We sell corded power tools to tradespeople and home users through hardware chains. We need a mains impact drill for metal, wood and masonry, and we expect to build 100,000 a year.

1. Supply: 230 V, 50 Hz, with a plug for continental sockets and a rated input of at least 650 W. It must be double insulated, to IEC 62841-1 and 62841-2-1.
2. It takes round shanks from 2 to 13 mm, changed by hand. Customers also fit their own keyed chucks, so the chuck mount is 1/2-20 UNF and the key must stay with the tool.
3. Speed follows the finger up to at least 2,500 rpm unloaded. The user can limit it, latch it on and reverse it.
4. Percussion at 40,000 blows a minute or more, switched on and off by hand. With it off, 300 N of push must not start it.
5. A bit that jams at full speed must not break the drive.
6. A second handle, for either hand, that doesn't turn on the drill with 150 N at the middle of its grip.
7. A round neck 43 mm across behind the chuck, for customers' drill stands.
8. A depth stop that can be set anywhere from the chuck to at least 80 mm ahead of it, and holds against 100 N.
9. Mass up to 2.4 kg without the cord. With the second handle hanging down, it fits our case's room of 330 x 350 x 110 mm.
10. Dry use, in masonry dust. Grit must stay out of the gears, and no finger may reach the fan or live parts.

The maker is a general power-tool manufacturer. It has plastics and rubber moulding, casting, forging, powder pressing, sheet-metal work, machining, gear cutting, heat treatment, grinding, plating and assembly. Its suppliers cover motors, electrical parts, bearings, springs and fasteners.

**Design reasoning**

**What the brief loads**

- Push: 300 N along the spindle.
- Jam: I take 2 Nm at the spindle in work and 12 Nm with the motor stalled. Both are estimates until the motor supplier confirms them.
- Second handle: the grip's middle is 115 mm below the spindle and 32 mm to its side, so 150 N on this arm of 120 mm gives up to 18 Nm round the neck.
- Blows: 40,000 a minute at 2,500 rpm is 16 a turn. I aim for 3,000 rpm, which gives 48,000.

**Choices that set the layout**

| Question | Taken | Weighed | Why the other loses |
|---|---|---|---|
| Percussion | two face ratchets of 16 teeth | air-piston hammer | one blow per crank turn needs a crank at 40,000 rpm |
| Reduction | one helical stage, 7 to 65 teeth | two stages | fits the case, but adds a gear pair, a shaft and its bearings, and about 15 mm (8 of face, 7 of bearing) |
| Pinion | 7 teeth | 10 teeth | the gear needs 93 teeth and grows from 46 to 66 mm at the pitch circle |
| Push in drilling | 5 mm ball on a hard plate | the spindle's flat 8 mm tail on that plate | at friction 0.1: 0.1 x 300 N x 2.7 mm x 314 rad/s = 25 W, against about 1 W under the ball |
| Depth rod | steel | glass-filled nylon | at full reach the nylon buckles at about 31 N |

The motor lies parallel to the spindle, 25.6 mm below it. The housing splits lengthwise, so that the drive, switch and wiring are laid into one half and closed with the other. Nine screws enter from the right.

**Gears for a stalled motor**

The ratio is 65/7 = 9.3, so 3,000 rpm needs 27,900 rpm at the motor. Module 0.7 and a 10 degree helix keep the gear to 46.6 mm. Seven teeth would be undercut without profile shift; the pinion has +0.7 and the gear -0.7, which leaves the centre distance unchanged.

At 12 Nm the tooth force is 12 / 0.0231 = 519 N, or 553 N with its radial part. The pinion overhangs its bearing. Behind the teeth the shaft is 4.7 mm thick and widens in a cove of 11 mm radius. The worst section is 4.8 mm across, 8 mm behind the middle of the gear's face: 553 x 8 / 10.8 mm³ = 410 MPa in bending. The 0.5 mm fillet beside the teeth peaks higher, at an estimated 540 MPa. That calls for 42CrMo4, hardened in the pinion and cove.

A sudden jam asks for more. The rotor, 0.355 kg and 38 mm across, holds about 0.25 x 0.355 x (0.019 x 2,920)² = 273 J at full speed. At 12 Nm it needs 273 / 12 = 23 rad to stop, over three turns of the spindle, which neither a jammed bit nor the user's arms give.

The pinion is 11 mm long against the gear's 8, as the gear slides 1.6 mm with the spindle. At full stroke the teeth still run 0.9 mm past it.

**Percussion that stays off**

The spindle slides in its two bearings, and a spring holds it forward. The ratchet tips, on the gear's rear face and in the bearing plate, then stand 1.0 mm apart.

In drilling mode the leg of a steel plate stands behind the ball in the spindle's tail. The plate has 0.3 mm to the housing's wall, which leaves 0.7 mm between the tips. I estimate that the wall gives up to 0.2 mm under 300 N when warm, leaving 0.5.

Sliding the plate 7 mm takes its leg 1.2 mm clear of the ball. The push then closes the ratchets, whose teeth are 0.6 mm high. The plate's shoulders are 24 mm wide and run under a shelf beside a 14.6 mm slot, so the selector can't be pulled out from above.

**A handle that doesn't rely on friction**

One M8 bolt draws a split nylon ring onto the neck and pinches the depth rod. Nylon relaxes under steady load, so four teeth on the neck also enter flutes in the ring. Each engages over 3.5 x 1.5 mm: 18 Nm / 22 mm = 820 N over 21 mm², or 39 MPa. Twelve flutes give steps of 30 degrees. To turn the handle, the user slackens it and draws it 5 mm forward.

A 1.5 mm shim stands in the rod's 1.8 mm slit. The jaw closes 0.3 mm onto the rod, and the shim then carries the bolt's pull.

**Insulation, air and dust**

A 1.25 mm insulating sleeve separates the armature from the shaft, and so from the chuck. The fan draws air from the rear slots over brushes and windings and throws it out behind the gear room. Slots are 3 mm wide, or 3.5 mm at the fan. A felt ring ahead of the front bearing keeps grit out; the bearing plate and a small shield keep grease from the motor.

**Pieces and how they are made at 100,000 a year**

| Pieces | Material | Process | What it asks of the shape |
|---|---|---|---|
| Housing halves | PA6-GF30 | injection moulding | flat parting, 3 mm walls, 0.6 degree draft on ribs |
| Handle clamp, side grip, slider, direction block, fan, grease shield, cord bar | PA6-GF30 | injection moulding | cored sections; slider moulded round its plate, grip round its nut |
| Brush holders | PBT-GF30 V0 | injection moulding | a slide for the channel |
| Cord sleeve | EPDM | rubber moulding | parting through the key tab |
| Spindle | 16MnCr5 | turned, milled, case hardened, ground | thread relief, soft threads |
| Rotor shaft | 42CrMo4 | turned, hobbed, induction hardened, ground | a cove where the hob runs out |
| Gear | sintered steel | pressed with ratchet and keyway, hobbed, hardened, bore ground | ratchet formed along the axis |
| Fixed ratchet | sintered steel | pressed, hardened, rim ground | serrated rim with a lead-in |
| Bearing plate | A380 | die cast, three seats machined in one set-up | draft, seats open to the front |
| Mode plate | 16MnCr5 | blanked, case hardened | round corners, flat |
| Brush guides | brass C260 | blanked and folded | one 0.4 mm strip |
| Depth rod | C45, zinc plated | sawn from hexagon bar, milled | one section |
| Dust ring; rubber pegs | felt; NBR | die cut; cut from cord | plain shapes |
| Springs | spring steel; stainless for the brushes | coiled | closed ends |

Bought: the keyless 1.5 to 13 mm chuck, trigger switch with dial, latch and reverser, wound armature and stator, brushes, suppression parts, bearings (6001, 688, two 608), steel balls, key, circlip, shims, cord with plug, and fasteners.

**Order of assembly**

1. Build the spindle with ball, felt, front bearing, circlip, key, gear, spring and washer.
2. Build the rotor with armature, fan and rear bearing, and pass it through the stator.
3. Press the tail bearing, ratchet and pinion bearing into the plate. Add the rotor and grease shield, then screw the spindle's gear into mesh.
4. Set the brush holders in the left housing. Lay in the drive with the brushes held back, then the pegs, selector and detent.
5. Add switch, filter parts, sleeve and cord. Clamp the cord and close the housing.
6. Fit the handle and rod, then the chuck and its left-hand screw, which keeps it on in reverse.

**Check against the brief**

| Need | Verdict |
|---|---|
| 1 Supply | met: 750 W motor against 650 W, CEE 7/17 plug; the insulation standards are to be tested |
| 2 Shanks, mount, key | met: 1.5 to 13 mm, 1/2-20 UNF, key tab on the cord sleeve |
| 3 Speed and controls | controls met; 3,000 rpm to be tested with the motor |
| 4 Percussion | 16 blows a turn, 48,000 a minute at 3,000 rpm; staying off at 300 N is met on paper with 0.5 mm left, or an estimated 0.3 at the worst tolerances; the wall's give and the ball's wear into the plate are to be tested |
| 5 Jam | not met as drawn: 410 MPa in the shaft at stall torque and about 540 in its fillet, but the spinning rotor adds to that in a sudden jam and overloads the drive; to be tested with a clutch |
| 6 Second handle | either hand met, as it turns all round; the hold at 150 N isn't shown yet: 39 MPa on the teeth if all four share; the strength of teeth and ring is to be worked out and tested |
| 7 Neck | 43 mm met, but only the front 16.5 mm is clear of the handle's teeth; a wider stand clamp meets them. Question to the buyer: how wide are the stands' clamps? Beyond 16.5 mm, neck and spindle must grow by the difference before release |
| 8 Depth stop | reach met: 98 mm ahead of the closed jaws against 80; the hold is estimated at 115 N at worst against 100, to be tested once the nylon has relaxed |
| 9 Mass and case | met: 2.15 kg against 2.4; 297 x 318 x 99 mm in 330 x 350 x 110 |
| 10 Dust and fingers | slots met: 3.5 mm at most against the 12 mm test finger; felt to be tested in dust |

These weak spots remain, and the first three must be settled before release:

- The rod's hold depends on the shim's thickness. A common M8 washer can fill the slit and leave the rod loose, so the clamp must hold its own shim captive.
- The sharp root of the rod's groove is the most stressed place in the clamp. It needs a radius, and its stress worked out.
- Ratchet wear is only estimated; an endurance run in masonry must show it.
- Nothing seals against water, which the brief's dry use allows.

**The jam clutch is still to be drawn**

With no clutch, a jam goes to the user's arms, so the second handle matters. Before release, a slip clutch must join the gear's toothed rim to its hub and let go between the 2 Nm of work and 12 Nm. The ratchet stays on the hub, so that the blows don't pass through the clutch.

Three things have to be worked out. Clutch and rim must share the 9 mm between the ratchet and the roots of the gear's teeth. The rim must be held along the hub in both directions, as the helix pushes it with up to 519 x tan 10° = 92 N. And the slip torque must stay between those limits as the clutch wears, with up to 273 J from the rotor going into it at each jam.

design.py (build123d, millimetres) builds the pieces and their assembly, and ends with product, the parts list, where each made piece names the folder of its shop programs. Its other words: bodies: what moves as one, the first standing still; joins: how the copies of a body hold; joints: a tree, each at 0 in the pose drawn; after: joints that move first; holds_by: the pair that keeps a setting, or hand, or load; stops: copies that meet at the end of a range; loops: pins that close a linkage; couples: gears, screws, belts and cables; followers: pushed along until they touch; springs: their two ends; cables: drawn only; order: each copy with the way it comes from, and how far; show: about six seconds of the product at work; stands: false if it is held, hung or bolted down; comes_out: pulls right out; along: threaded on before the wire is fixed; yearly: how many are made in a year; spec: the ratings, loads, sizes and flows of such a product; turn: leaves its place by turning. Part 1 of 3:

FILE: design.py
"""Corded impact drill: 230 V, 750 W, 0 to 3000 rpm, 48000 blows a minute, 13 mm keyless chuck.

Places are measured from the front of the collar, on the spindle's axis; x runs to the rear.
Pieces of the drive are built along their own z, which is that x.
"""
import math
from bisect import bisect
from functools import cache
from itertools import accumulate, pairwise

from build123d import *


AXIS_Z = 335
SLIP, PLAY = 0.03, 0.2  # clearance of ground and of moulded fits
TIGHT, GEAR_FIT, BALL_FIT, SHIELD_FIT = 0.03, 0.015, 0.02, 0.08  # interference of the armature, the gear, the thrust ball and the grease shield
BEARING_FIT, TAIL_SEAT_FIT, PINION_SEAT_FIT = 0.004, 0.015, 0.017  # journals k5; seats N7, tight in the aluminium up to 100 C
PINCH = 0.08  # the screwed halves squeeze the bearing plate, the stator and the bearings' outer rings
DRAFT, SKIN_DRAFT = 0.6, 1.5

# Gears: one helical stage of 9.3 to 1, packed with grease; 2 Nm at rated load and 12 Nm stalled
MODULE, HELIX, PRESSURE = 0.7, 10, 20
PINION_BACKLASH, GEAR_BACKLASH = 0.1, 0.15  # taken off each one's teeth, for the scatter of the centres and the helix's advance as the spindle slides
PINION_TEETH, GEAR_TEETH, SHIFT = 7, 65, 0.7
PINION_D, GEAR_D = 6.9, 46.6
CENTRES = MODULE * (PINION_TEETH + GEAR_TEETH) / 2 / math.cos(math.radians(HELIX))
GEAR_X, HUB_X, HUB_D, GEAR_BORE = (25.5, 33.5), 23.5, 20, 10
KEY_X, KEY_D, KEY_W, KEY_H, KEY_DEPTH, KEYWAY_W, KEYWAY_DEPTH, KEYWAY_R = 28.5, 10, 3, 3.7, 2.5, 3.01, 1.5, 0.3  # Woodruff key DIN 6888 3 x 3.7, keyway JS9

# Percussion
BLOWS, LIFT, TIP_GAP = 16, 0.6, 1  # half a millimetre of the gap is left when the spindle leans on the mode plate
STROKE = LIFT + TIP_GAP
RAMP = [(-0.3, 0), (0.3, LIFT), (0.4, LIFT), (0.6, 0)]  # one tooth: share of the pitch, height
RAMP_R = (8.5, 12)
RATCHET_D, RATCHET_BORE, RATCHET_X = 25, 14, (GEAR_X[1] + STROKE + LIFT, 40.5)
RATCHET_FIT, RATCHET_LEAD, SERRATIONS, SERRATION = 0.06, (0.2, 0.8), 36, (1.6, 0.35)  # its serrated rim bites into the plate, whichever way it is turned

# Bearings (bore, outside, width) and their front faces
B6001, B688, B608 = (12, 28, 8), (8, 16, 5), (8, 22, 7)
FRONT_BEARING_X, TAIL_BEARING_X, PINION_BEARING_X, REAR_BEARING_X = 6, RATCHET_X[1], 43.5, 152
WASHER = (8.1, 12, 0.5)
SHIELD_WALL, SHIELD_DEPTH, SHIELD_FLAT = 1.4, 3.4, 10.3  # the grease shield's flat, from its axis, leaves 0.7 for the gate's vestige
CIRCLIP_X, CIRCLIP_T, CIRCLIP_GROOVE = FRONT_BEARING_X + B6001[2], 1, (11.5, 1.1)  # DIN 471 12 x 1
FELT_X, FELT_D, FELT_BORE, FELT_T = (2.5, 4.5), 30, 15.2, 2.5  # the felt is squeezed in its groove and on the spindle
SPINDLE_SPRING = dict(wire=0.9, outer=12.3, active_coils=2, free_length=10.8, fitted_length=TAIL_BEARING_X - WASHER[2] - GEAR_X[1])

# Spindle: the nose is 1/2-20 UNF, tapped M5 left-hand for the chuck screw
NOSE_D, NOSE_PITCH, NOSE_X, RELIEF_D, RELIEF_W = 12.7, 1.27, (-28, -13), 10.8, 2.15
SHOULDER_D, SHOULDER_END, FLATS, FLATS_END, FLATS_R = 16, 3.7, 14, -1, 3
PRESS_END, SEAT_END, TAIL_END = 31, 35.5, 45  # the gear slips on until it has found its key, and is pressed from there
BALL_D, THRUST_BALL_X = 5, 44.5  # the feed force of drilling runs on a greased ball in the tail
BALL_RECESS = (4, 0.5)  # in the housing's wall, which stays clear of that ball in percussion: across, deep
TAP_D, TAP_PITCH, TAP_DEPTH, TAP_DRILL_DEPTH = 5, 0.8, 18, 21

# Bearing plate
PLATE_X, WEB_X, NOSE_BOSS_X, TAIL_BOSS_X, MOTOR_BOSS_X = 38.5, 43, 36, 47, 52
NOSE_BOSS_D, TAIL_BOSS_D, MOTOR_BOSS_D, DETENT_PAD_D, CAST_DRAFT = 30.4, 21, 27.4, 5, 2
EAR_Y, EAR_W, EAR_LEAD, TAIL_HOLE, ROTOR_HOLE, CAST_STOCK, SEAT_LEAD = (13, 18.5), 13, 0.6, 13, 17, 0.3, 0.3
FRONT_WALL_X, THRUST_WALL_X, ANVIL_Y = (NOSE_BOSS_X, PLATE_X - PLAY), (48.8, 51.2), 12  # the housing's walls round it, and the pads that take the blows

# Mode slider, its plate and detent
MODE_TRAVEL, SLIDER_X, SADDLE_X, SADDLE_Z, SHELF_Z = 7, 53.2, (44, 62.5), 22, 19.2
CAP, STEM = (17, 22, 6), (4, 7.6)  # along x, across, high
DISH_R, DISH_AT, DISH_RIBS_R, DISH_RIB = 14, (11.5, 15.4), (6, 8.2), (0.9, 0.5)
MODE_PLATE_T, MODE_PLATE_W, MODE_PLATE_Z, MODE_LEG, MODE_CORNER = 1.5, 14.4, (7.3, 18.9), (7, -3.5), 0.75  # leg: wide, down to
MODE_SHOULDERS_W, MODE_SHOULDERS_Z = 24, 14.5  # wider than the slot and the travel together, so that both stay under the shelf
TONGUE = [(2.5, 22.5), (3.6, 25.3)]  # a dovetail that the slider is moulded round: half width, z
MODE_X = TAIL_BOSS_X + MODE_PLATE_T / 2
BALL_Z, DETENT_HOLE, BAFFLE_X = 11, 2.8, (63.5, 65.5)
BALL_X = TAIL_BOSS_X + MODE_PLATE_T + math.sqrt(BALL_D**2 - DETENT_HOLE**2) / 2
DETENT_SPRING = dict(wire=0.55, outer=4.6, active_coils=9, free_length=15.5, fitted_length=BAFFLE_X[0] - BALL_X - BALL_D / 2)

# Motor
SHAFT_D, SHAFT_LEAD, PINION_X, SHAFT_END = 9.5, (0.3, 1), (25, 36), 159.5  # the pinion's teeth run on past the gear at full stroke, worn ratchets included
NECK_D, NECK_FILLET, HOB_R = 4.7, 0.5, 11  # the teeth's run-out is a ground cove on the hob's radius, thicker than their roots
JOURNAL_X = PINION_X[1] + NECK_FILLET + math.sqrt(HOB_R**2 - (HOB_R - (B608[0] + BEARING_FIT - NECK_D) / 2) ** 2)
KNURL_X = (54, 72)  # the knurl under the fan and the sleeve's front is drawn plain
FAN_D, FAN_X, FAN_BLADES, FAN_EYE, FAN_HUB_D, FAN_WALL = 56, (54, 62), 19, 36, 14.5, 1.6
STACK_X, STATOR_D, STATOR_FLATS, ARMATURE_D, AIR_GAP, COIL_END, COIL_R = (78, 118), 64, 58, 38, 0.5, 9, (21, 28.5)
STACK_PLAY, BALANCE_CUT = 0.8, (1.2, 3, 10)  # the stack is 40 +-0.5 long; two rubber pegs press it against the front rib
COMMUTATOR_D, COMMUTATOR_X = 24, (131, 143)
INSULATION_D, INSULATION_X = 12, (FAN_X[1], REAR_BEARING_X - 0.5)  # the sleeve covers the shaft from the fan to the rear bearing: 8 mm and more from all that is live
BRUSH, BRUSH_X = (8, 5, 12), 137.5  # along the shaft, across, long
GUIDE_T, GUIDE_R, GUIDE_BEND, GUIDE_LEG, GUIDE_HOOK, GUIDE_TAB_W = 0.4, (12.9, 31.5), 0.4, 2.6, 5, 6
HOLDER_R, HOLDER_WALL, HOLDER_RIB_R, HOLDER_RIB, HOLDER_FLANGE = (GUIDE_R[0] + GUIDE_T + 0.3, 27), 1.8, 18, 2.2, 1.5
CHANNEL = (BRUSH[0] + PLAY + 2 * GUIDE_T, BRUSH[1] + PLAY + GUIDE_T)
BRUSH_SPRING = dict(wire=0.35, outer=4.4, active_coils=9, free_length=18, fitted_length=GUIDE_R[1] - COMMUTATOR_D / 2 - BRUSH[2])
PEG_D, PEG_L, PEG_SQUEEZE, PEG_CORE, STATOR_PEG_R = 4, 9, 0.8, 25.5, 30.7
FLOAT = 0.5  # the rear bearing floats in its seat, and a rubber peg on its outer ring keeps that from turning
BEARING_PEG = (REAR_BEARING_X + B608[2] / 2, -CENTRES + (B608[1] + PEG_D) / 2 - PEG_SQUEEZE)
PEGS = [BEARING_PEG, *((STACK_X[1] + PEG_D / 2 - PEG_SQUEEZE, -CENTRES + way * STATOR_PEG_R) for way in (-1, 1))]
CHOKE_D, CHOKE_L, CHOKES = 6, 16, [(166.5, -48), (166.5, -56.5)]
CAPACITOR, CAPACITOR_PITCH, CAPACITOR_LEG, CAPACITOR_AT = (14.5, 8.5, 18), 15, 4, (183, -146.5)  # its legs point away from the housing's screw
RESISTOR, RESISTOR_X = (2.5, 6.5), CAPACITOR_AT[0] - CAPACITOR[0] / 2 - CAPACITOR_LEG + 0.7  # 1 Mohm drains the plug's pins to 16 V in a second
FIELD_ENDS = [(STACK_X[1] + COIL_END + 2, y, -CENTRES - 22) for y in (-12, -8, 8, 12)]

# Housing. Each row is a section: place, two ends, half width, place of the widest line, fullness toward each end
WALL, RELIEF, COLLAR_D, COLLAR_L, LOFT_STEP = 3, 0.6, 43, 25, 3.2
BARREL = [(21, -34, 26.5, 26, -3, .55, .55), (22, -36, 30, 29, -4, .55, .55), (28, -42, 30.5, 30.5, -8, .55, .55),
          (43, -61, 30, 36.5, -24, .56, .52), (46, -63.5, 30, 37, -26, .57, .48), (52, -63.5, 30, 37, -26, .57, .48),
          (68, -63.5, 31.5, 37, -26, .57, .48), (76, -63.5, 22, 37, -26, .57, .52), (84, -63.5, 12, 37, -26, .57, .55),
          (96, -63.5, 12, 37, -26, .57, .55), (125, -63.5, 12, 37, -26, .57, .55), (146, -62.5, 12, 36, -26, .57, .57),
          (157, -59, 11, 31, -25, .57, .6), (164, -52, 8, 23, -22, .57, .6), (166, -44, 3, 15, -20, .57, .6)]
GRIP = [(-194, 167, 203, 14.5, 185, .6, .6), (-191.5, 162, 207, 17.5, 185, .6, .6), (-178, 157.5, 208.5, 18.5, 184, .62, .6),
        (-170, 160.5, 208, 18, 184, .6, .6), (-162, 164.5, 207.5, 17, 186, .58, .6), (-146, 162.5, 206, 17, 185, .58, .6),
        (-132, 159, 204, 17, 182, .6, .6), (-122, 151, 202, 17.5, 177, .8, .6), (-100, 146.5, 198.5, 17.5, 172, .85, .6),
        (-78, 142, 194, 17.5, 167, .85, .6), (-64, 133, 190, 21, 158, .8, .58), (-50, 124, 185.5, 28, 148, .75, .5),
        (-28, 124, 176, 27, 146, .7, .5), (-6, 130, 166, 16, 148, .7, .55), (2, 138, 161, 11, 150, .7, .55)]
CHIN = [(97, -66, -52, 10, -59, .7, .7), (100, -73, -51, 14, -60, .7, .7), (112, -78.5, -50, 15, -62, .8, .7),
        (126, -78, -50, 15, -62, .8, .7), (137, -73.5, -50, 15, -62, .8, .7), (152, -74, -50, 15, -62, .8, .7)]
CREST = [(134, -8, 19, 17, 0, .6, .8), (136, -8, 20.5, 19.5, 0, .6, .8), (150, -10, 20.5, 20.5, 0, .6, .75),
         (163, -14, 20.5, 20, 0, .6, .72), (168, -12, 15, 17, 0, .6, .7), (170, -7, 6, 12, 0, .6, .7)]
HOOK = [(91, 16.8, 21, 3.5, 19, .9, .9), (95, 16.3, 20.5, 9, 18.4, .9, .9), (105, 15.8, 20, 13.5, 17.9, .9, .9),
        (120, 15.8, 20, 13.5, 17.9, .9, .9), (139, 15.8, 20, 12, 17.9, .9, .9)]
NECK = [(0, -14, 14, 12, 0, .6, .6), (2, -16, 16, 13.5, 0, .6, .6), (9, -16, 16, 13.5, 0, .6, .6), (18, -15, 15, 13.5, 0, .6, .6)]
COLLAR_TOOTH = (16.5, 4.5, 23)  # four teeth at the collar's root enter the clamp's rear flutes: x from, wide, tip radius
GATE_LAND = 2.6  # a level land under the cord's neck, ahead of the sleeve, where the gate is cut off flush
LIP, REBATE, LIP_H = (1.7, 2.8), (1.55, 4), 1.5  # depths under the skin

# Panels and grip pads of the housing, each framed by a shallow flute: corners (x, z). The pads are of the housing's own plastic
PANELS = [
    [(75, -14.5), (121, -14.5), (125, -24.5), (121, -34.5), (75, -34.5), (72.5, -24.5)],
    [(74, 5.5), (121.5, 4.8), (119, -6.5), (75, -6.5), (72, -1)],
    [(124, 5), (180, 6), (180, -12), (161.5, -6), (160, -12), (165, -44), (192, -50), (216, -150), (188.5, -158), (187, -153.5), (195, -144),
     (189.5, -126.5), (184.5, -122), (167, -122), (159, -129.5), (146, -133), (146, -125), (156.5, -122.5), (162.5, -113), (178.5, -114.5),
     (182.5, -110.5), (179.5, -84.5), (174.5, -79.5), (149, -78.5), (145, -63), (130, -62), (126, -52), (126, -44), (153, -45.5), (155.5, -38),
     (152.5, -10), (148.5, -6.8), (120.5, -7)],
    [(176, -124.5), (186.5, -124.5), (191, -144.5), (186.5, -151), (180.5, -151)],
    [(150, -136), (170, -134), (172, -140), (171.5, -146), (150, -148.5)],
    [(150, -152), (172.5, -150), (174.5, -155.5), (173.5, -160.5), (150, -162)],
    [(161.5, -181.5), (170, -177.5), (179, -171), (181.5, -184), (172.5, -188), (165, -189.5)],
]
SEAMS = [[(150, -167), (176, -163.5), (188.5, -160), (188.5, -157)],
         [(35, -6), (34, -21), (33, -31.5), (30, -39), (24, -41)], [(41.5, -6), (43, -24), (44.5, -50), (46, -66)],
         [(140, 10), (142.5, 7.6), (160.5, 8.2)], [(128, 17.6), (133.5, 17.6), (136.5, 13)]]
HEEL_FACET = [(150, -167), (150, -186), (157, -186), (160.5, -175), (164, -165)]  # sunk whole, as a flute so near the parting leaves a knife edge
FLUTE, PANEL_CORNER = 1.3, 2
VENT_FLOOR, ROW_VENTS = 8, 4
VENT_W, SIDE_VENT_Z, SIDE_VENT_PITCH, SIDE_VENT_END, SIDE_VENT_L = 3, -24.7, 6.2, 148, (18, 18, 14.5, 18, 18)
VENT_ROWS = [(126.2, -0.8, 6.2, 8, 75), (132, -54, 5.8, 10, 100), (141.5, 12.3, 5.6, 7, 100)]  # first x, z, pitch, length, slant
FAN_VENT_X, FAN_VENT_Z, FAN_VENT_BAR = (51.7, 61.7), (-50, -3.5), 3

# Inside the housing, where a shelf over the fan backs the wall that takes the drilling thrust
# Ribs: x from, x to, z from, z to. Screws: x, z, depth of the pilot hole
RIBS = [(0, FELT_X[0], -21, 21), (FELT_X[1], 7.5, -21, 21), (12.5, 15.5, -21, 21),  # felt and front bearing
        (*FRONT_WALL_X, -66, 34), (*THRUST_WALL_X, -66, 34), (50, 64.5, 3.5, 6), (*BAFFLE_X, -66, 34),
        (56.5, 58.5, 5, SHELF_Z + 1), (SADDLE_X[0] - WALL, SADDLE_X[1] + WALL - 0.5, SHELF_Z, 34),  # detent and slider
        (76, 79, -66, 8), (87.5, 89.5, -66, 14), (106.5, 108.5, -66, 14), (117.5, 121, -61, 14), (118, 122.7, -61, -55), (118, 122.7, 3.8, 14),  # stator and its pegs
        (150, 153, -41, -11), (158, 161, -61, -11), (171.5, 174.5, -61, -43)]  # rear bearing and chokes
BRIDGES = [((7, 13), (-14, -4.5, 4.5, 14)), ((152.5, 158.5), (-36.5, -29.5, -22))]  # they tie the ribs, and carry those bearings over their whole width: x, heights
BRIDGE_T = 2.4
SWITCH_RIBS = [(8, 55, 9, 11), (8, 55, -18, -16), (30, 32, -29, 27)]  # in the switch's frame
CAPACITOR_RIBS, BRUSH_RIB_L, BLOCK_PAD = [(-8.9, 9.5, -1, 1), (-1, 1, -11, 11)], 18, (20, 4, 10)
SPINDLE_PASSAGE = (24, -1, 16.5)  # diameter, x from, x to
MOTOR_PASSAGES = [(12, NOSE_BOSS_X - 1, PLATE_X + 1), (40, 62.5, 66.5), (59, STACK_X[0] - 3, STACK_X[1] + 6), (15, 148, 155), (18, 155, 164)]  # pinion, fan, coils, sleeve, shaft
SCREWS = [(19.2, 14.3, 12.3), (32.5, -36.5, 12.3), (73, 15, 16), (107.5, -68, 12.3), (156, 0.5, 18), (149, -67.5, 15),
          (191, -131, 12.5), (171, -180, 13), (197, -179, 13)]
SCREW_D, SCREW_L, PILOT_D, SCREW_HOLE, COUNTERBORE_D, SCREW_SEAT, BOSS_D, HEAD_BOSS_D = 4, 16, 3.2, 4.5, 8.2, 4.5, 8, 11

# The switch and the cord lean with the grip; their sizes are (to the rear, across, up) in that frame
LEAN, SWITCH_AT, SLEEVE_AT = 12, (147, 0, -99), (188.5, 0, -198.5)
SWITCH_PLAY = 0.5  # round the lock button and behind the pulled trigger
SWITCH_U, SWITCH_W, SWITCH_Y, REVERSER_U, REVERSER_TOP = (13, 38), (-26, 19), 9, 24, 24
MOTOR_TERMINALS = [(u, y, REVERSER_TOP) for u in (26, 35.5) for y in (-6, 0, 6)]
MAINS_TERMINALS = [(u, y, SWITCH_W[0]) for u in (25, 35.5) for y in (-4, 4)]
TRIGGER_U, TRIGGER_W, TRIGGER_Y, TRIGGER_TRAVEL, TRIGGER_STEM = (-12.5, 2), (-21, 18.5), 9, 9, 7
DIAL_D, DIAL_FACE_D, DIAL_U, DIAL_W, DIAL_RIBS, DIAL_TURN = 19, 12, (-14.5, -10.5, -6), 1.5, 24, 300
TRIGGER_SCOOP = (8, 2.5, 15)  # beside the dial: radius, deep, high
LOCK_D, LOCK_AT, LOCK_Y, LOCK_TRAVEL, LOCK_DISH_Y, LOCK_DISH_ANGLE = 13, (19, -2), 19, 2.5, (15.6, 18), 62
LEVER_U, LEVER_W, PADDLE_U, PIN_D = 17, (19.3, 22), (-33, -18), 3
BLOCK_AT, BLOCK, BLOCK_TRAVEL, BLOCK_PAD_Y = (122.3, -67), (14, 36.6, 6), 6, 11.5
BLOCK_U, BLOCK_W = ((BLOCK_AT[0] - SWITCH_AT[0]) * math.cos(a) + (BLOCK_AT[1] - SWITCH_AT[2]) * math.sin(a) for a in map(math.radians, (LEAN, LEAN + 90)))
LEVER_SWING = math.degrees(math.asin(BLOCK_TRAVEL / 2 / (LEVER_U - BLOCK_U)))
CORD_D, SLEEVE_NECK, SLEEVE_FLANGE = 6.6, 14, (20, 3)
PLUG_D, PLUG_AT, PLUG_PINS = 37, (260, -50), (4.8, 19, 19)  # CEE 7/17 pins: across, long, apart
SLEEVE = [(11, -0.2), (11, -22), (9.5, -27), (7.4, -35), (6.7, -89)]  # radius, height
TAB_AT, TAB_D, TAB_T, STAR_D, STAR_POINTS, STAR_W = (-25.5, -46.5), 31, 4, (12, 20), 8, 3
TAB_NECK = [(-6.5, -43.5), (-14.6, -35.6), (-28.5, -61.6), (-6.5, -67.5), (-6.5, -75), (0, -75), (0, -35), (-6.5, -35)]
SLEEVE_BLEND, TAB_BLEND, STAR_BLEND = 10, 2, 0.8
CORD_BAR, CORD_BAR_W, CORD_BAR_SCREWS, CORD_SQUEEZE = (24, 8), 34, 15, 1.2

# Chuck: 1.5 to 13 mm
CHUCK_D, CHUCK_X, CHUCK_SEAM, CHUCK_NOSE_D, CHUCK_CORE_D, CHUCK_RIBS = 42, (-71, -15.5), -34.7, 25.5, 38, 48
FRONT_RIBS_X, REAR_RIBS_X = (-53.5, -38.7), (-31, CHUCK_X[1])
CAPACITY, JAW_D, JAW_L, JAW_TIP_X, JAW_ANGLE = (1.5, 13), 6.6, 36, -83.5, 15
JAW_TRAVEL = (CAPACITY[1] - CAPACITY[0]) / 2 / math.sin(math.radians(JAW_ANGLE))
CHUCK_WEB_X, CHUCK_PITCH, CHUCK_SCREW_L = (-32, -29), 2, 20

# Side handle: M8 x 100 bolt, clamp for the 43 mm collar, hexagon rod
BOLT_AT, BOLT_Z = (11, -32), 26
CRUSH_R, CRUSH = 0.6, 0.2  # ribs in the pocket bite on the bolt's head

BOLT_D, BOLT_PITCH, BOLT_L, BOLT_HOLE, HEX_AF, HEAD_H, NUT_H = 8, 1.25, 100, 9, 13, 5.3, 6.8  # ISO 4017 and ISO 4032
CLAMP_W, RING_D, COLUMN_D, COLUMN_Z, CLAMP_TOP = 18, 51.5, 25, -42, 29
SLIT_Z, RING_GROOVE = (-1, 3), 1.4
ROD_SLIT_Z, ROD_SLIT_END, ROD_MOUTH = (20.4, 22.2), -18.5, 2.2
PACKING = (9, 15, 1.5)  # DIN 988, 1.45 to 1.5 thick: the rod's jaw closes 0.3 onto this shim in its slit, which then carries the bolt's pull
RING_FLUTES, RING_FLUTE, RING_FLUTES_SPAN = 10, (3.6, 5.5, 3), 270
LOCK_FLUTES, LOCK_FLUTE_DEPTH, HANDLE_LIFT = 12, 4, 5  # in the rear face, for the collar's teeth

STRUT, STRUT_T, STRUT_W = [(-24, -34), (-4, -23)], 3.5, 17  # it braces the column against the ring
CLAMP_HEAD = [(-3, 25.5), (-23, 27), (-25, CLAMP_TOP), (-45, CLAMP_TOP), (-49.5, 23.5), (-49.5, 19.5), (-47.5, 16), (-43, 14.5), (-32, 14.5), (-32, -11), (-3, -11)]
COLUMN_HOLLOW, COLUMN_CORNER = (14, 17), 5
ROD_AF, ROD_L, ROD_AT, ROD_TRAVEL = 6, 210, (-57, -44.5, 21.5), [-50, 125]
SCALE, SCALE_STEP, SCALE_LAND, TICK = (68, 168), 5, 0.7, 0.3
GUARD_D, GUARD_Z, GUARD_RIBS, HUB_BORE = 60, (-61.5, -55.5), 8, 21.5
SIDE_GRIP = [(15.3, -65), (15.6, -76), (16.5, -92), (17.4, -115), (17.4, -135), (16.7, -152), (15.9, -166)]  # radius, z
SIDE_GRIP_END, SIDE_GRIP_BORE = [(17.3, -168), (18.9, -172), (18.9, -178), (17.5, -180)], 27
SIDE_PAD = [(7.5, -71.8), (12.3, -80), (25, -80), (25, -157), (13.5, -157), (9, -164.5)]  # half width, z
SIDE_PANEL = [(7.3, -79), (12, -96), (7.6, -100.5), (7.6, -135), (12, -140), (7.3, -156.5)]  # half width, z
SIDE_MARK, SIDE_MARKS_Z = (12, 2), (-76.3, -159.5)
SIDE_GROOVES, SIDE_GROOVE_X, SIDE_GROOVE_Z, SIDE_GROOVE_PITCH, SIDE_GROOVE = 11, 8.8, -102.5, 3.1, (12, 1.1)
NUT_TOP, NUT_LIP = GUARD_Z[0] - 1, 2  # the nut is moulded in

HOME = Location((0, 0, AXIS_Z))
DRIVE = HOME * Rot(0, 90, 0)
MOTOR = DRIVE * Pos(CENTRES, 0, 0)
SWITCH = Location(SWITCH_AT, (0, -LEAN, 0))
OUTLET = Location(SLEEVE_AT, (0, -LEAN, 0))
GATE_AT = (OUTLET * Pos(NECK[0][1] + GATE_LAND, 0, 0)).position
BASE = (Align.CENTER, Align.CENTER, Align.MIN)
DEEP = 45  # further than the housing is wide


def tan(degrees):
    return math.tan(math.radians(degrees))


def mix(a, b, share):
    return tuple(p + (q - p) * share for p, q in zip(a, b))


def turned(*steps):
    """A solid of revolution about z, from the corners (radius, z) of its section."""
    with BuildPart() as part:
        with BuildSketch(Plane.XZ):
            Polygon(*steps, align=None)
        revolve(axis=Axis.Z)
    return part.part


def ring(bore, outside, z0, z1):
    return turned((bore / 2, z0), (outside / 2, z0), (outside / 2, z1), (bore / 2, z1))


def brick(x, y, z):
    return Solid.make_box(x[1] - x[0], y[1] - y[0], z[1] - z[0], Plane((x[0], y[0], z[0])))


def hexagon(across_flats, rotation=0):
    return RegularPolygon(across_flats / 2, 6, major_radius=False, rotation=rotation)


# ---------------------------------------------------------------- housing

def row_at(rows, marks, mark):
    """The row at a mark, on the straight lines between rows that have the given marks."""
    k = min(bisect(marks, mark), len(rows) - 1)
    return mix(rows[k - 1], rows[k], (mark - marks[k - 1]) / (marks[k] - marks[k - 1]))


def half_body(rows, inset=0, upright=False):
    """The left half of a smooth body along its rows, inset under the skin."""
    for _ in range(3):  # round the corners between rows
        rows = [rows[0], *(mix(a, b, share) for a, b in pairwise(rows) for share in (0.25, 0.75)), rows[-1]]
    near = zip([rows[0], *rows], rows, [*rows[1:], rows[-1]])
    rows = [(r[0], *(r[i] + way * inset * math.hypot(1, (b[i] - a[i]) / (b[0] - a[0])) for i, way in ((1, 1), (2, -1), (3, -1))), *r[4:]) for a, r, b in near]
    places = [row[0] for row in rows]
    first, last = places[0] + inset, places[-1] - inset
    rows = [row_at(rows, places, first), *(row for row in rows if first < row[0] < last), row_at(rows, places, last)]
    run = [0, *accumulate(math.dist(a[:4], b[:4]) for a, b in pairwise(rows))]
    count = round(run[-1] / LOFT_STEP)
    rows = [row_at(rows, run, run[-1] * k / count) for k in range(count + 1)]
    sections = []
    for place, low, high, width, mid, *fullness in rows:
        tilt = tan(SKIN_DRAFT) * (1 - 2 * (place - first) / (last - first))

        def point(along, depth):
            return (along, -depth, place + tilt * depth) if upright else (place + tilt * depth, -depth, along)

        sides = [Edge.make_bezier(point(end, 0), point(end + math.copysign(tan(SKIN_DRAFT) * k * width, mid - end), k * width),
                                  point(mid + k * (end - mid), width), point(mid, width)) for end, k in zip((low, high), fullness)]
        sections.append(Wire([*sides, Edge.make_line(point(low, 0), point(high, 0))]))
    return Solid.make_loft(sections)


@cache
def hull(inset):
    """Motor barrel, pistol grip, chin, hook base and cord neck as one half body."""
    with BuildPart() as body:
        add([half_body(BARREL, inset), half_body(GRIP, inset, True), half_body(CHIN, inset), half_body(CREST, inset), OUTLET * half_body(NECK, inset, True)])
    return body.part


def rim_band(insets, y):
    """A band along the parting line, between two depths under the skin, from y = 0 to y."""
    outer, inner = (hull(inset).faces().filter_by(Plane.XZ).sort_by(Axis.Y)[-1] for inset in insets)
    return Solid.extrude((outer - inner).face(), (0, y, 0))


def drafted(x0, x1, z0, z1, depth=DEEP, draft=DRAFT, past=0):
    """A block from the parting plane into the left half: it widens as a rib does, or with a negative draft narrows as a pocket does."""
    deep, near = depth * tan(draft), past * tan(draft)
    size, gain = (x1 - x0 + 2 * deep, z1 - z0 + 2 * deep), deep + near
    return Solid.make_wedge(size[0], depth + past, size[1], gain, gain, size[0] - gain, size[1] - gain, Plane((x0 - deep, -depth, z0 - deep)))


def pocket(x0, x1, z0, z1, depth):
    return drafted(x0, x1, z0, z1, depth, -DRAFT, past=2)


def post(x, z, d, y0, y1, draft=DRAFT):
    """A round boss or hole of diameter d at the depth y0, drafted down to y1."""
    return Solid.make_cone(d / 2, d / 2 + (y1 - y0) * tan(draft), y1 - y0, Plane((x, -y0, z), z_dir=(0, -1, 0)))


def seat(d, x0, x1, z=0):
    return Solid.make_cylinder(d / 2, x1 - x0, Plane((x0, 0, z), z_dir=(1, 0, 0)))


def plate_boss(d, end):
    """A boss of the bearing plate, drafted from the die's parting to its end."""
    return turned((0, WEB_X), (d / 2, WEB_X), (d / 2 - abs(end - WEB_X) * tan(CAST_DRAFT), end), (0, end))


def frame(corners):
    """The flute round a panel."""
    with BuildSketch() as panel:
        Polygon(*corners, align=None)
        inside = offset(amount=-FLUTE, kind=Kind.INTERSECTION, mode=Mode.PRIVATE)
        fillet(panel.vertices(), PANEL_CORNER)
        add(inside, mode=Mode.SUBTRACT)
    return panel.sketch


def strip(corners, width, radius):
    """A strip whose middle line runs through the corners, bent at the given inside radius."""
    with BuildSketch() as section:
        with BuildLine():
            FilletPolyline(*corners, radius=radius + width / 2)
        trace(line_width=width)
    return section.sketch


def flutes():
    with BuildPart() as relief:
        with BuildSketch(Plane.XZ.offset(-1)):
            add([*map(frame, PANELS), *(strip(seam, FLUTE, PANEL_CORNER) for seam in SEAMS)])
            Polygon(*HEEL_FACET, align=None)
        extrude(amount=DEEP, dir=(0, -1, 0))
        add(hull(RELIEF), mode=Mode.SUBTRACT)
    return relief.part


@cache
def skin():
    """The outside that both halves share: collar, belt hook, panels, vents and the slider's saddle."""
    with BuildPart() as collar:
        add(seat(COLLAR_D, -1, COLLAR_L))
        add(drafted(0, COLLAR_L + 1, -COLLAR_D, COLLAR_D, draft=-DRAFT), mode=Mode.INTERSECT)
        front, width, tip = COLLAR_TOOTH
        add([drafted(front, COLLAR_L, -height, height, depth, -DRAFT) for height, depth in ((tip, width / 2), (width / 2 + 0.2, tip))])
    with BuildPart() as outside:
        add(hull(0))
        split(bisect_by=Plane(GATE_AT, z_dir=(0, tan(DRAFT), 1)), keep=Keep.TOP)
        add(flutes(), mode=Mode.SUBTRACT)
        add([collar.part, half_body(HOOK)])
        with BuildSketch(Plane.XZ.offset(VENT_FLOOR)):
            for k, length in enumerate(SIDE_VENT_L):
                with Locations((SIDE_VENT_END - length / 2, SIDE_VENT_Z + (k - 2) * SIDE_VENT_PITCH)):
                    SlotOverall(length, VENT_W)
            for x, z, pitch, length, slant in VENT_ROWS:
                with Locations([(x + k * pitch, z) for k in range(ROW_VENTS)]):
                    SlotOverall(length, VENT_W, rotation=slant)
            width = (FAN_VENT_X[1] - FAN_VENT_X[0] - FAN_VENT_BAR) / 2
            for z0, z1 in ((FAN_VENT_Z[0], -CENTRES - FAN_VENT_BAR / 2), (-CENTRES + FAN_VENT_BAR / 2, FAN_VENT_Z[1])):
                with Locations([(x, (z0 + z1) / 2) for x in (FAN_VENT_X[0] + width / 2, FAN_VENT_X[1] - width / 2)]):
                    RectangleRounded(width, z1 - z0, 1)
            with Locations(BLOCK_AT):
                SlotOverall(BLOCK[0] + 2 * PLAY, BLOCK[2] + 2 * PLAY)
        extrude(amount=DEEP, mode=Mode.SUBTRACT)
    return outside.part


@cache
def housing_outside(left):
    with BuildPart() as outside:
        add(skin())
        if left:
            add(rim_band(LIP, LIP_H))
            with Locations(SWITCH):
                add(post(*LOCK_AT, LOCK_D + 2 * SWITCH_PLAY, SWITCH_Y, DEEP), mode=Mode.SUBTRACT)
                add(post(*LOCK_AT, LOCK_D, *LOCK_DISH_Y, draft=LOCK_DISH_ANGLE), mode=Mode.SUBTRACT)
        else:  # the screws enter from the right
            for x, z, _ in SCREWS:
                add([post(x, z, COUNTERBORE_D, SCREW_SEAT, DEEP), post(x, z, SCREW_HOLE, -1, SCREW_SEAT + 1)], mode=Mode.SUBTRACT)
        add(drafted(*SADDLE_X, SADDLE_Z, SADDLE_Z + DEEP, past=2), mode=Mode.SUBTRACT)
    return outside.part


@cache
def housing_room(left):
    """The room inside a half, with the openings that the mould's core forms."""
    holder = [size / 2 + HOLDER_WALL + 0.1 for size in CHANNEL]
    cx, cz = CAPACITOR_AT
    with BuildPart() as room:
        add([hull(WALL), seat(COLLAR_D - 2 * WALL, 1, COLLAR_L + 1)])
        add([drafted(*rib) for rib in RIBS], mode=Mode.SUBTRACT)
        add([drafted(*x, z - BRIDGE_T / 2, z + BRIDGE_T / 2) for x, heights in BRIDGES for z in heights], mode=Mode.SUBTRACT)
        with BuildPart(mode=Mode.SUBTRACT):
            with Locations((-ANVIL_Y * tan(DRAFT), -ANVIL_Y, 0)):
                add(drafted(TAIL_BOSS_X, sum(THRUST_WALL_X) / 2, -EAR_W / 2 - 0.5, EAR_W / 2 + 0.5))
            for z in (-CENTRES - HOLDER_RIB_R, -CENTRES + HOLDER_RIB_R):
                add(drafted(BRUSH_X - BRUSH_RIB_L / 2, BRUSH_X + BRUSH_RIB_L / 2, z - HOLDER_RIB / 2, z + HOLDER_RIB / 2))
            with Locations((cx, 0, cz)):
                add([drafted(*rib) for rib in CAPACITOR_RIBS])
            add(post(*BEARING_PEG, PEG_D + 3, 0, DEEP))
            with Locations((BLOCK_AT[0], -BLOCK_PAD_Y - BLOCK_PAD[1] / 2, BLOCK_AT[1])):
                Box(*BLOCK_PAD)
            add([post(x, z, BOSS_D if left else HEAD_BOSS_D, 0, DEEP) for x, z, _ in SCREWS])
            with Locations(SWITCH):
                add([drafted(*rib) for rib in SWITCH_RIBS])
            if left:
                with Locations(OUTLET):
                    add([post(way * CORD_BAR_SCREWS / 2, CORD_BAR_W, BOSS_D, 0, DEEP) for way in (-1, 1)])
                    add(drafted(-CORD_BAR_SCREWS / 2, CORD_BAR_SCREWS / 2, CORD_BAR_W - 1.2, CORD_BAR_W + 1.2))
        # seats and passages of the drive
        add([seat(*SPINDLE_PASSAGE), seat(B6001[1] - PINCH, FRONT_BEARING_X, CIRCLIP_X), Rot(0, 90, 0) * plate_boss(NOSE_BOSS_D - PINCH, NOSE_BOSS_X - 1)])
        with Locations((0, 0, -CENTRES)):
            add([seat(*passage) for passage in MOTOR_PASSAGES])
            add([Rot(0, 90, 0) * plate_boss(MOTOR_BOSS_D - PINCH, MOTOR_BOSS_X), seat(B608[1] - PINCH, REAR_BEARING_X - FLOAT, REAR_BEARING_X + B608[2] + FLOAT)])
            stack = (STACK_X[0], STACK_X[1] + STACK_PLAY)
            add(seat(STATOR_D - PINCH, *stack) & brick(stack, ((PINCH - STATOR_FLATS) / 2, 1), (-STATOR_D, STATOR_D)))
        add([post(*peg, PEG_D, -1, PEG_L / 2, draft=-DRAFT) for peg in PEGS])
        add(post(*BEARING_PEG, PEG_D - 1, -1, PEG_CORE, draft=-DRAFT))
        # pockets of the electric parts
        add([pocket(BRUSH_X - holder[0], BRUSH_X + holder[0], -CENTRES + way * HOLDER_RIB_R - 3, -CENTRES + way * HOLDER_RIB_R + 3, holder[1]) for way in (-1, 1)])
        add([seat(d, x - half, x + half, z) for x, z in CHOKES for d, half in ((CHOKE_D + 0.1, CHOKE_L / 2 - 1.4), (2.5, CHOKE_L / 2 + 1))])
        add(pocket(cx - CAPACITOR[0] / 2 - 0.1, cx + CAPACITOR[0] / 2 + 0.1, cz - CAPACITOR[2] / 2 - 0.1, cz + CAPACITOR[2] / 2 + 0.1, CAPACITOR[1] / 2))
        with Locations(SWITCH):
            add(pocket(SWITCH_U[0] - 0.15, SWITCH_U[1] + 0.15, SWITCH_W[0] - 0.15, REVERSER_TOP + 0.15, SWITCH_Y))
            add(pocket(-8, TRIGGER_U[1] + TRIGGER_TRAVEL + SWITCH_PLAY, TRIGGER_W[0] - 0.4, LEVER_W[1] + 0.4, TRIGGER_Y + 0.9))
            add(pocket(SWITCH_U[0] - 3, SWITCH_U[0] + 1, TRIGGER_W[0] - 0.4, LEVER_W[1] + 0.4, TRIGGER_STEM / 2 + 1))
            add(pocket(BLOCK_U - PIN_D, BLOCK_U + PIN_D, LEVER_W[1], BLOCK_W - 3, BLOCK_TRAVEL / 2 + PIN_D / 2 + 0.6))
        with Locations(OUTLET):
            add(pocket(-SLEEVE_NECK / 2 - 0.1, SLEEVE_NECK / 2 + 0.1, -1, WALL + 1, SLEEVE_NECK / 2))
            if left:
                add(Solid.make_cylinder(CORD_D / 2, 12, Plane((0, 0, CORD_BAR_W - 6))))
                add([post(way * CORD_BAR_SCREWS / 2, CORD_BAR_W, PILOT_D, -1, 14, draft=-DRAFT) for way in (-1, 1)])
        # the slider's slot ends its travel; the detent lies in a trough behind the mode plate
        add(pocket(MODE_X - STEM[0] / 2 - PLAY, MODE_X + STEM[0] / 2 + PLAY, SHELF_Z - 1, SADDLE_Z + 1, (STEM[1] + MODE_TRAVEL) / 2))
        add(seat(BALL_D + PLAY, TAIL_BOSS_X, BAFFLE_X[0] - 1, BALL_Z))
        add(seat(BALL_RECESS[0], TAIL_BOSS_X, THRUST_WALL_X[0] + BALL_RECESS[1]))
        if left:
            add([post(x, z, PILOT_D, -1, depth, draft=-DRAFT) for x, z, depth in SCREWS])
            add(post(*SCREWS[1][:2], PILOT_D, -1, DEEP, draft=-DRAFT) & hull(WALL))  # under the gear case's steep skin the pin's end follows the wall
        else:
            add(rim_band(REBATE, -LIP_H - PLAY))
    return room.part


def make_left_housing():
    with BuildPart() as half:
        add(housing_outside(True))
        add(housing_room(True), mode=Mode.SUBTRACT)
    return half.part

def make_right_housing():
    with BuildPart() as half:
        add(housing_outside(False))
        add(housing_room(False), mode=Mode.SUBTRACT)
        mirror(about=Plane.XZ, mode=Mode.REPLACE)
    return half.part

# ---------------------------------------------------------------- drive

def helical_teeth(teeth, tip_d, shift, helix, backlash, z0, z1):
    """An involute wheel from z0 to z1, with a tooth on +x at z0."""
    pitch_r = MODULE * teeth / 2 / math.cos(math.radians(helix))
    alpha = math.atan(tan(PRESSURE) / math.cos(math.radians(helix)))
    base_r, root_r = pitch_r * math.cos(alpha), pitch_r - MODULE * (1.25 - shift)
    half = (math.pi / 2 + 2 * shift * tan(PRESSURE)) / teeth - backlash / 2 / pitch_r + math.tan(alpha) - alpha

    def flank(r, way):
        roll = math.acos(min(base_r / r, 1))
        return Vector(r, 0).rotate(Axis.Z, way * math.degrees(half - math.tan(roll) + roll))

    radii = [root_r + (tip_d / 2 - root_r) * k / 6 for k in range(7)]
    with BuildLine() as tooth:
        rising, falling = (Spline([flank(r, way) for r in radii]) for way in (-1, 1))
        ThreePointArc(rising @ 1, (tip_d / 2, 0), falling @ 1)
        RadiusArc(falling @ 0, (rising @ 0).rotate(Axis.Z, 360 / teeth), -root_r)
    outline = Wire([Pos(0, 0, z0) * Rot(0, 0, 360 * k / teeth) * edge for k in range(teeth) for edge in tooth.edges()])
    return Solid.extrude_linear_with_rotation(Face(outline), (0, 0, z0), (0, 0, z1 - z0), math.degrees((z1 - z0) * tan(helix) / pitch_r))


def ramps():
    """The percussion teeth, standing on z = 0; turning clockwise climbs the long side."""
    with BuildPart() as tooth:
        for r in RAMP_R:
            with BuildSketch(Plane.YZ.offset(r)):
                Polygon(*[(r * tan(share * 360 / BLOWS), height) for share, height in RAMP], align=None)
        loft(ruled=True)
    return [Rot(0, 0, 360 * k / BLOWS) * tooth.part for k in range(BLOWS)]


def make_spindle():
    nose, shoulder, gear_seat = NOSE_D / 2, SHOULDER_D / 2, (GEAR_BORE + GEAR_FIT) / 2
    journal, pilot, tail = ((d - SLIP) / 2 for d in (B6001[0], GEAR_BORE, B688[0]))
    with BuildPart() as spindle:
        add(turned((0, NOSE_X[0]), (nose - 0.9, NOSE_X[0]), (nose, NOSE_X[0] + 0.9), (nose, NOSE_X[1]), (shoulder, NOSE_X[1]), (shoulder, SHOULDER_END),
                   (journal, SHOULDER_END), (journal, HUB_X), (gear_seat, HUB_X), (gear_seat, PRESS_END - 0.5), (pilot, PRESS_END), (pilot, SEAT_END - 0.5),
                   (pilot - 0.5, SEAT_END), (tail, SEAT_END), (tail, TAIL_END - 0.3), (tail - 0.3, TAIL_END), (0, TAIL_END)))
        add(ring(0, BALL_D - BALL_FIT, THRUST_BALL_X - BALL_D / 2, TAIL_END), mode=Mode.SUBTRACT)
        add(ring(RELIEF_D, SHOULDER_D, NOSE_X[1] - RELIEF_W, NOSE_X[1]), mode=Mode.SUBTRACT)
        add(ring(CIRCLIP_GROOVE[0], SHOULDER_D, CIRCLIP_X, CIRCLIP_X + CIRCLIP_GROOVE[1]), mode=Mode.SUBTRACT)
        core, tapped, drilled = (TAP_D - TAP_PITCH) / 2, NOSE_X[0] + TAP_DEPTH, NOSE_X[0] + TAP_DRILL_DEPTH
        add(turned((0, NOSE_X[0]), (TAP_D / 2, NOSE_X[0]), (TAP_D / 2, tapped), (core, tapped), (core, drilled), (0, drilled + core * tan(20))), mode=Mode.SUBTRACT)
        with BuildSketch(Plane.XZ):
            with Locations([(way * FLATS, FLATS_END) for way in (-1, 1)]):
                RectangleRounded(FLATS, FLATS_END - NOSE_X[0], FLATS_R, align=(Align.CENTER, Align.MAX))
        extrude(amount=shoulder, both=True, mode=Mode.SUBTRACT)
        with Locations((GEAR_BORE / 2 - KEY_DEPTH + KEY_D / 2, 0, KEY_X)):
            Cylinder(KEY_D / 2, KEY_W, rotation=(90, 0, 0), mode=Mode.SUBTRACT)
    return spindle.part


def gear_bore(stock):
    with BuildSketch() as bore:
        Circle(GEAR_BORE / 2 - stock)
        RectangleRounded(GEAR_BORE / 2 + KEYWAY_DEPTH, KEYWAY_W, KEYWAY_R, align=(Align.MIN, Align.CENTER))
    return bore.sketch


def make_gear(stock=0):
    """With stock in its bore it is the blank, which has no teeth yet."""
    with BuildPart() as gear:
        add(ring(0, GEAR_D, *GEAR_X) if stock else helical_teeth(GEAR_TEETH, GEAR_D, -SHIFT, -HELIX, GEAR_BACKLASH, *GEAR_X))
        add(ring(0, HUB_D, HUB_X, GEAR_X[0]))
        with Locations((0, 0, GEAR_X[1])):
            add(ramps())
        with BuildSketch(Plane.XY.offset(HUB_X)):
            add(gear_bore(stock))
        extrude(amount=GEAR_X[1] - HUB_X, mode=Mode.SUBTRACT)
    return gear.part


def ratchet_outline(stock):
    r = (RATCHET_D + RATCHET_FIT) / 2
    with BuildSketch() as outline:
        Circle(r + stock)
        with PolarLocations(r - SERRATION[1] + SERRATION[0] / 2, SERRATIONS):
            Circle(SERRATION[0] / 2, mode=Mode.SUBTRACT)
    return outline.sketch


def make_ratchet(stock=0):
    """With stock on its rim it is the blank, which has no lead-in yet."""
    r, (front, back) = (RATCHET_D + RATCHET_FIT) / 2, RATCHET_X
    with BuildPart() as ratchet:
        with BuildSketch(Plane.XY.offset(front)):
            add(ratchet_outline(stock))
            Circle(RATCHET_BORE / 2, mode=Mode.SUBTRACT)
        extrude(amount=back - front)
        if not stock:
            add(turned((r - RATCHET_LEAD[0], back), (r + RATCHET_LEAD[0], back), (r + RATCHET_LEAD[0], back - 2 * RATCHET_LEAD[1])), mode=Mode.SUBTRACT)
        with Locations(Location((0, 0, front), (180, 0, 0))):
            add(ramps())
    return ratchet.part


def plate_seats():
    """The bored seats of the bearing plate: centre, diameter, mouth, floor."""
    return [(0, RATCHET_D, NOSE_BOSS_X, RATCHET_X[1]), (0, B688[1] - TAIL_SEAT_FIT, TAIL_BEARING_X, TAIL_BEARING_X + B688[2]),
            (CENTRES, B608[1] - PINION_SEAT_FIT, PLATE_X, PINION_BEARING_X + B608[2])]


def make_bearing_plate(cast=False):
    """The housing pinches both bosses; the ears wedge between its front wall and the pads that take the blows. As cast, the seats have stock behind their lead-ins."""
    front, back, tip = FRONT_WALL_X[1] - PINCH / 2, TAIL_BOSS_X + PINCH / 2, EAR_Y[1]
    with BuildPart() as ear:
        for x in (front, WEB_X, back):
            with BuildSketch(Plane((0, sum(EAR_Y) / 2, x))):
                RectangleRounded(*(side - 2 * abs(x - WEB_X) * tan(CAST_DRAFT) for side in (EAR_W, tip - EAR_Y[0])), 1)
        loft(ruled=True)
        with BuildSketch(Plane.YZ):  # its ends slope as the housing's ribs do
            slope = (tip - 2 * EAR_LEAD) * tan(DRAFT)
            Polygon((0, front), (tip - 2 * EAR_LEAD, front + slope), (tip + EAR_LEAD, front + slope + 1.5 * EAR_LEAD),
                    (tip + EAR_LEAD, back - slope - 1.5 * EAR_LEAD), (tip - 2 * EAR_LEAD, back - slope), (0, back), align=None)
        extrude(amount=EAR_W, both=True, mode=Mode.INTERSECT)
        mirror(about=Plane.XZ)
    with BuildPart() as plate:
        for centre, d, end in ((0, NOSE_BOSS_D, NOSE_BOSS_X), (0, TAIL_BOSS_D, TAIL_BOSS_X), (-BALL_Z, DETENT_PAD_D, TAIL_BOSS_X),
                               (CENTRES, MOTOR_BOSS_D, PLATE_X), (CENTRES, MOTOR_BOSS_D, MOTOR_BOSS_X)):
            with Locations((centre, 0, 0)):
                add(plate_boss(d, end))
        add(ear.part)
        for centre, d, mouth, floor in plate_seats():
            r, (stock, slope) = d / 2, (CAST_STOCK, (floor - mouth) * tan(CAST_DRAFT)) if cast else (0, 0)
            with Locations((centre, 0, 0)):
                add(turned((0, mouth - 3), (r + SEAT_LEAD + 3 * tan(CAST_DRAFT), mouth - 3), (r + SEAT_LEAD, mouth), (r - stock, mouth + SEAT_LEAD + stock),
                           (r - stock - slope, floor - stock), (0, floor - stock)), mode=Mode.SUBTRACT)
        for centre, d, x in ((0, TAIL_HOLE, TAIL_BOSS_X), (CENTRES, ROTOR_HOLE, MOTOR_BOSS_X)):
            with Locations((centre, 0, x - 3.5)):
                Cone(d / 2 + 0.15, d / 2, 4, align=BASE, mode=Mode.SUBTRACT)
    return plate.part


def make_grease_shield():
    """A cup, pressed in ahead of the pinion's bearing: it keeps the grease off it, and bears on its outer ring only. A flat keeps its gate clear of the seat."""
    bore, r, back = B608[0] / 2 + 0.3, (B608[1] - PINION_SEAT_FIT + SHIELD_FIT) / 2, PINION_BEARING_X
    with BuildPart() as shield:
        add(turned((bore, PLATE_X), (r, PLATE_X), (r, back - 2), (r - 0.25, back), (r - 1.5, back), (r - 1.8, back - 0.3), (bore, back - 0.3)))
        split(bisect_by=Plane((SHIELD_FLAT, 0, PLATE_X), z_dir=(1, 0, tan(DRAFT))), keep=Keep.BOTTOM)
        with BuildSketch(Plane.XY.offset(PLATE_X)):
            Circle(r - SHIELD_WALL)
            split(bisect_by=Plane.YZ.offset(SHIELD_FLAT - SHIELD_WALL), keep=Keep.BOTTOM)
        extrude(amount=SHIELD_DEPTH, taper=SKIN_DRAFT, mode=Mode.SUBTRACT)
    return shield.part


def make_dust_ring():
    return ring(FELT_BORE, FELT_D, 0, FELT_T)


def make_rotor_shaft():
    journal, core, shoulder = (B608[0] + BEARING_FIT) / 2, (SHAFT_D + TIGHT) / 2, PINION_BEARING_X + B608[2]
    neck, end, (drop, lead_in) = NECK_D / 2, PINION_X[1], SHAFT_LEAD
    with BuildPart() as shaft:
        with BuildSketch(Plane.XZ):
            with BuildLine():
                root = TangentArc((neck + NECK_FILLET, end), (neck, end + NECK_FILLET), tangent=(-1, 0))
                cove = TangentArc(root @ 1, (journal, JOURNAL_X), tangent=(0, 1))
                Polyline(cove @ 1, (journal, shoulder), (core - drop, shoulder), (core, shoulder + lead_in), (core, REAR_BEARING_X - lead_in), (core - drop, REAR_BEARING_X),
                         (journal, REAR_BEARING_X), (journal, SHAFT_END - 0.5), (journal - 0.5, SHAFT_END), (0, SHAFT_END), (0, end), root @ 0)
            make_face()
        revolve(axis=Axis.Z)
        add(helical_teeth(PINION_TEETH, PINION_D, SHIFT, HELIX, PINION_BACKLASH, *PINION_X))
    return shaft.part


def make_fan():
    with BuildPart() as fan:
        with BuildSketch(Plane.XY.offset(FAN_X[0])):
            Circle(FAN_D / 2)
        extrude(amount=FAN_WALL)
        with BuildSketch(Plane.XY.offset(FAN_X[0] + FAN_WALL)):
            Circle(FAN_HUB_D / 2)
            with PolarLocations((FAN_D + FAN_EYE) / 4 - 0.25, FAN_BLADES):
                Rectangle((FAN_D - FAN_EYE) / 2, FAN_WALL)
        extrude(amount=FAN_X[1] - FAN_X[0] - FAN_WALL, taper=1)
        with Locations((0, 0, FAN_X[0])):
            Cylinder((SHAFT_D - 2 * TIGHT) / 2, FAN_X[1] - FAN_X[0], align=BASE, mode=Mode.SUBTRACT)
    return fan.part


def make_brush_holder():
    """Built along its radius from the motor's axis; two flanges straddle a rib of the housing."""
    size = [side + 2 * HOLDER_WALL for side in CHANNEL]
    with BuildPart() as holder:
        add(drafted(-size[0] / 2, size[0] / 2, *HOLDER_R, size[1] / 2, -DRAFT))
        for z in (HOLDER_RIB_R - HOLDER_RIB / 2 - 0.1 - HOLDER_FLANGE, HOLDER_RIB_R + HOLDER_RIB / 2 + 0.1):
            add(drafted(-size[0] / 2 - HOLDER_FLANGE, size[0] / 2 + HOLDER_FLANGE, z, z + HOLDER_FLANGE, size[1] / 2 + HOLDER_FLANGE, -DRAFT))
        mirror(about=Plane.XZ)
        with Locations((0, 0, HOLDER_R[0])):
            Box(*CHANNEL, HOLDER_R[1], align=BASE, mode=Mode.SUBTRACT)
    return holder.part


def make_brush_guide():
    """A brass channel: its outer tab seats the spring and takes the lead, its inner tab hooks under the holder."""
    x, back, bend = (CHANNEL[0] - GUIDE_T) / 2, (CHANNEL[1] - GUIDE_T) / 2, GUIDE_BEND + GUIDE_T
    with BuildPart() as guide:
        with BuildSketch(Plane.XY.offset(GUIDE_R[0] + bend)):
            add(strip([(-x, -GUIDE_LEG), (-x, back), (x, back), (x, -GUIDE_LEG)], GUIDE_T, GUIDE_BEND))
        extrude(amount=GUIDE_R[1] - GUIDE_R[0] - bend - GUIDE_BEND)
        with BuildSketch(Plane.YZ):
            inner, outer = GUIDE_R[0] + GUIDE_T / 2, GUIDE_R[1] + GUIDE_T / 2
            add(strip([(GUIDE_HOOK, inner), (back, inner), (back, outer), (-GUIDE_LEG, outer)], GUIDE_T, GUIDE_BEND))
        extrude(amount=GUIDE_TAB_W / 2, both=True)
    return guide.part


def make_rubber_peg():
    with BuildPart() as peg:
        Cylinder(PEG_D / 2, PEG_L)
    return peg.part


def make_spring(wire, outer, fitted_length, **_):
    return ring(outer - 2 * wire, outer, 0, fitted_length)


# ---------------------------------------------------------------- controls

def mode_plate_outline():
    """Corners (y, z) of a head whose shoulders run under the housing's shelf, the tongue on it, and a leg that stands behind the thrust ball or clear of it."""
    side, (low, top), (leg, foot) = MODE_PLATE_W / 2, MODE_PLATE_Z, MODE_LEG
    half = [(side, MODE_SHOULDERS_Z), (MODE_SHOULDERS_W / 2, MODE_SHOULDERS_Z), (MODE_SHOULDERS_W / 2, top), (TONGUE[0][0], top), *TONGUE]
    return [(-side, low), (side - leg, low), (side - leg, foot), (side, foot), *half, *((-y, z) for y, z in half[::-1])]
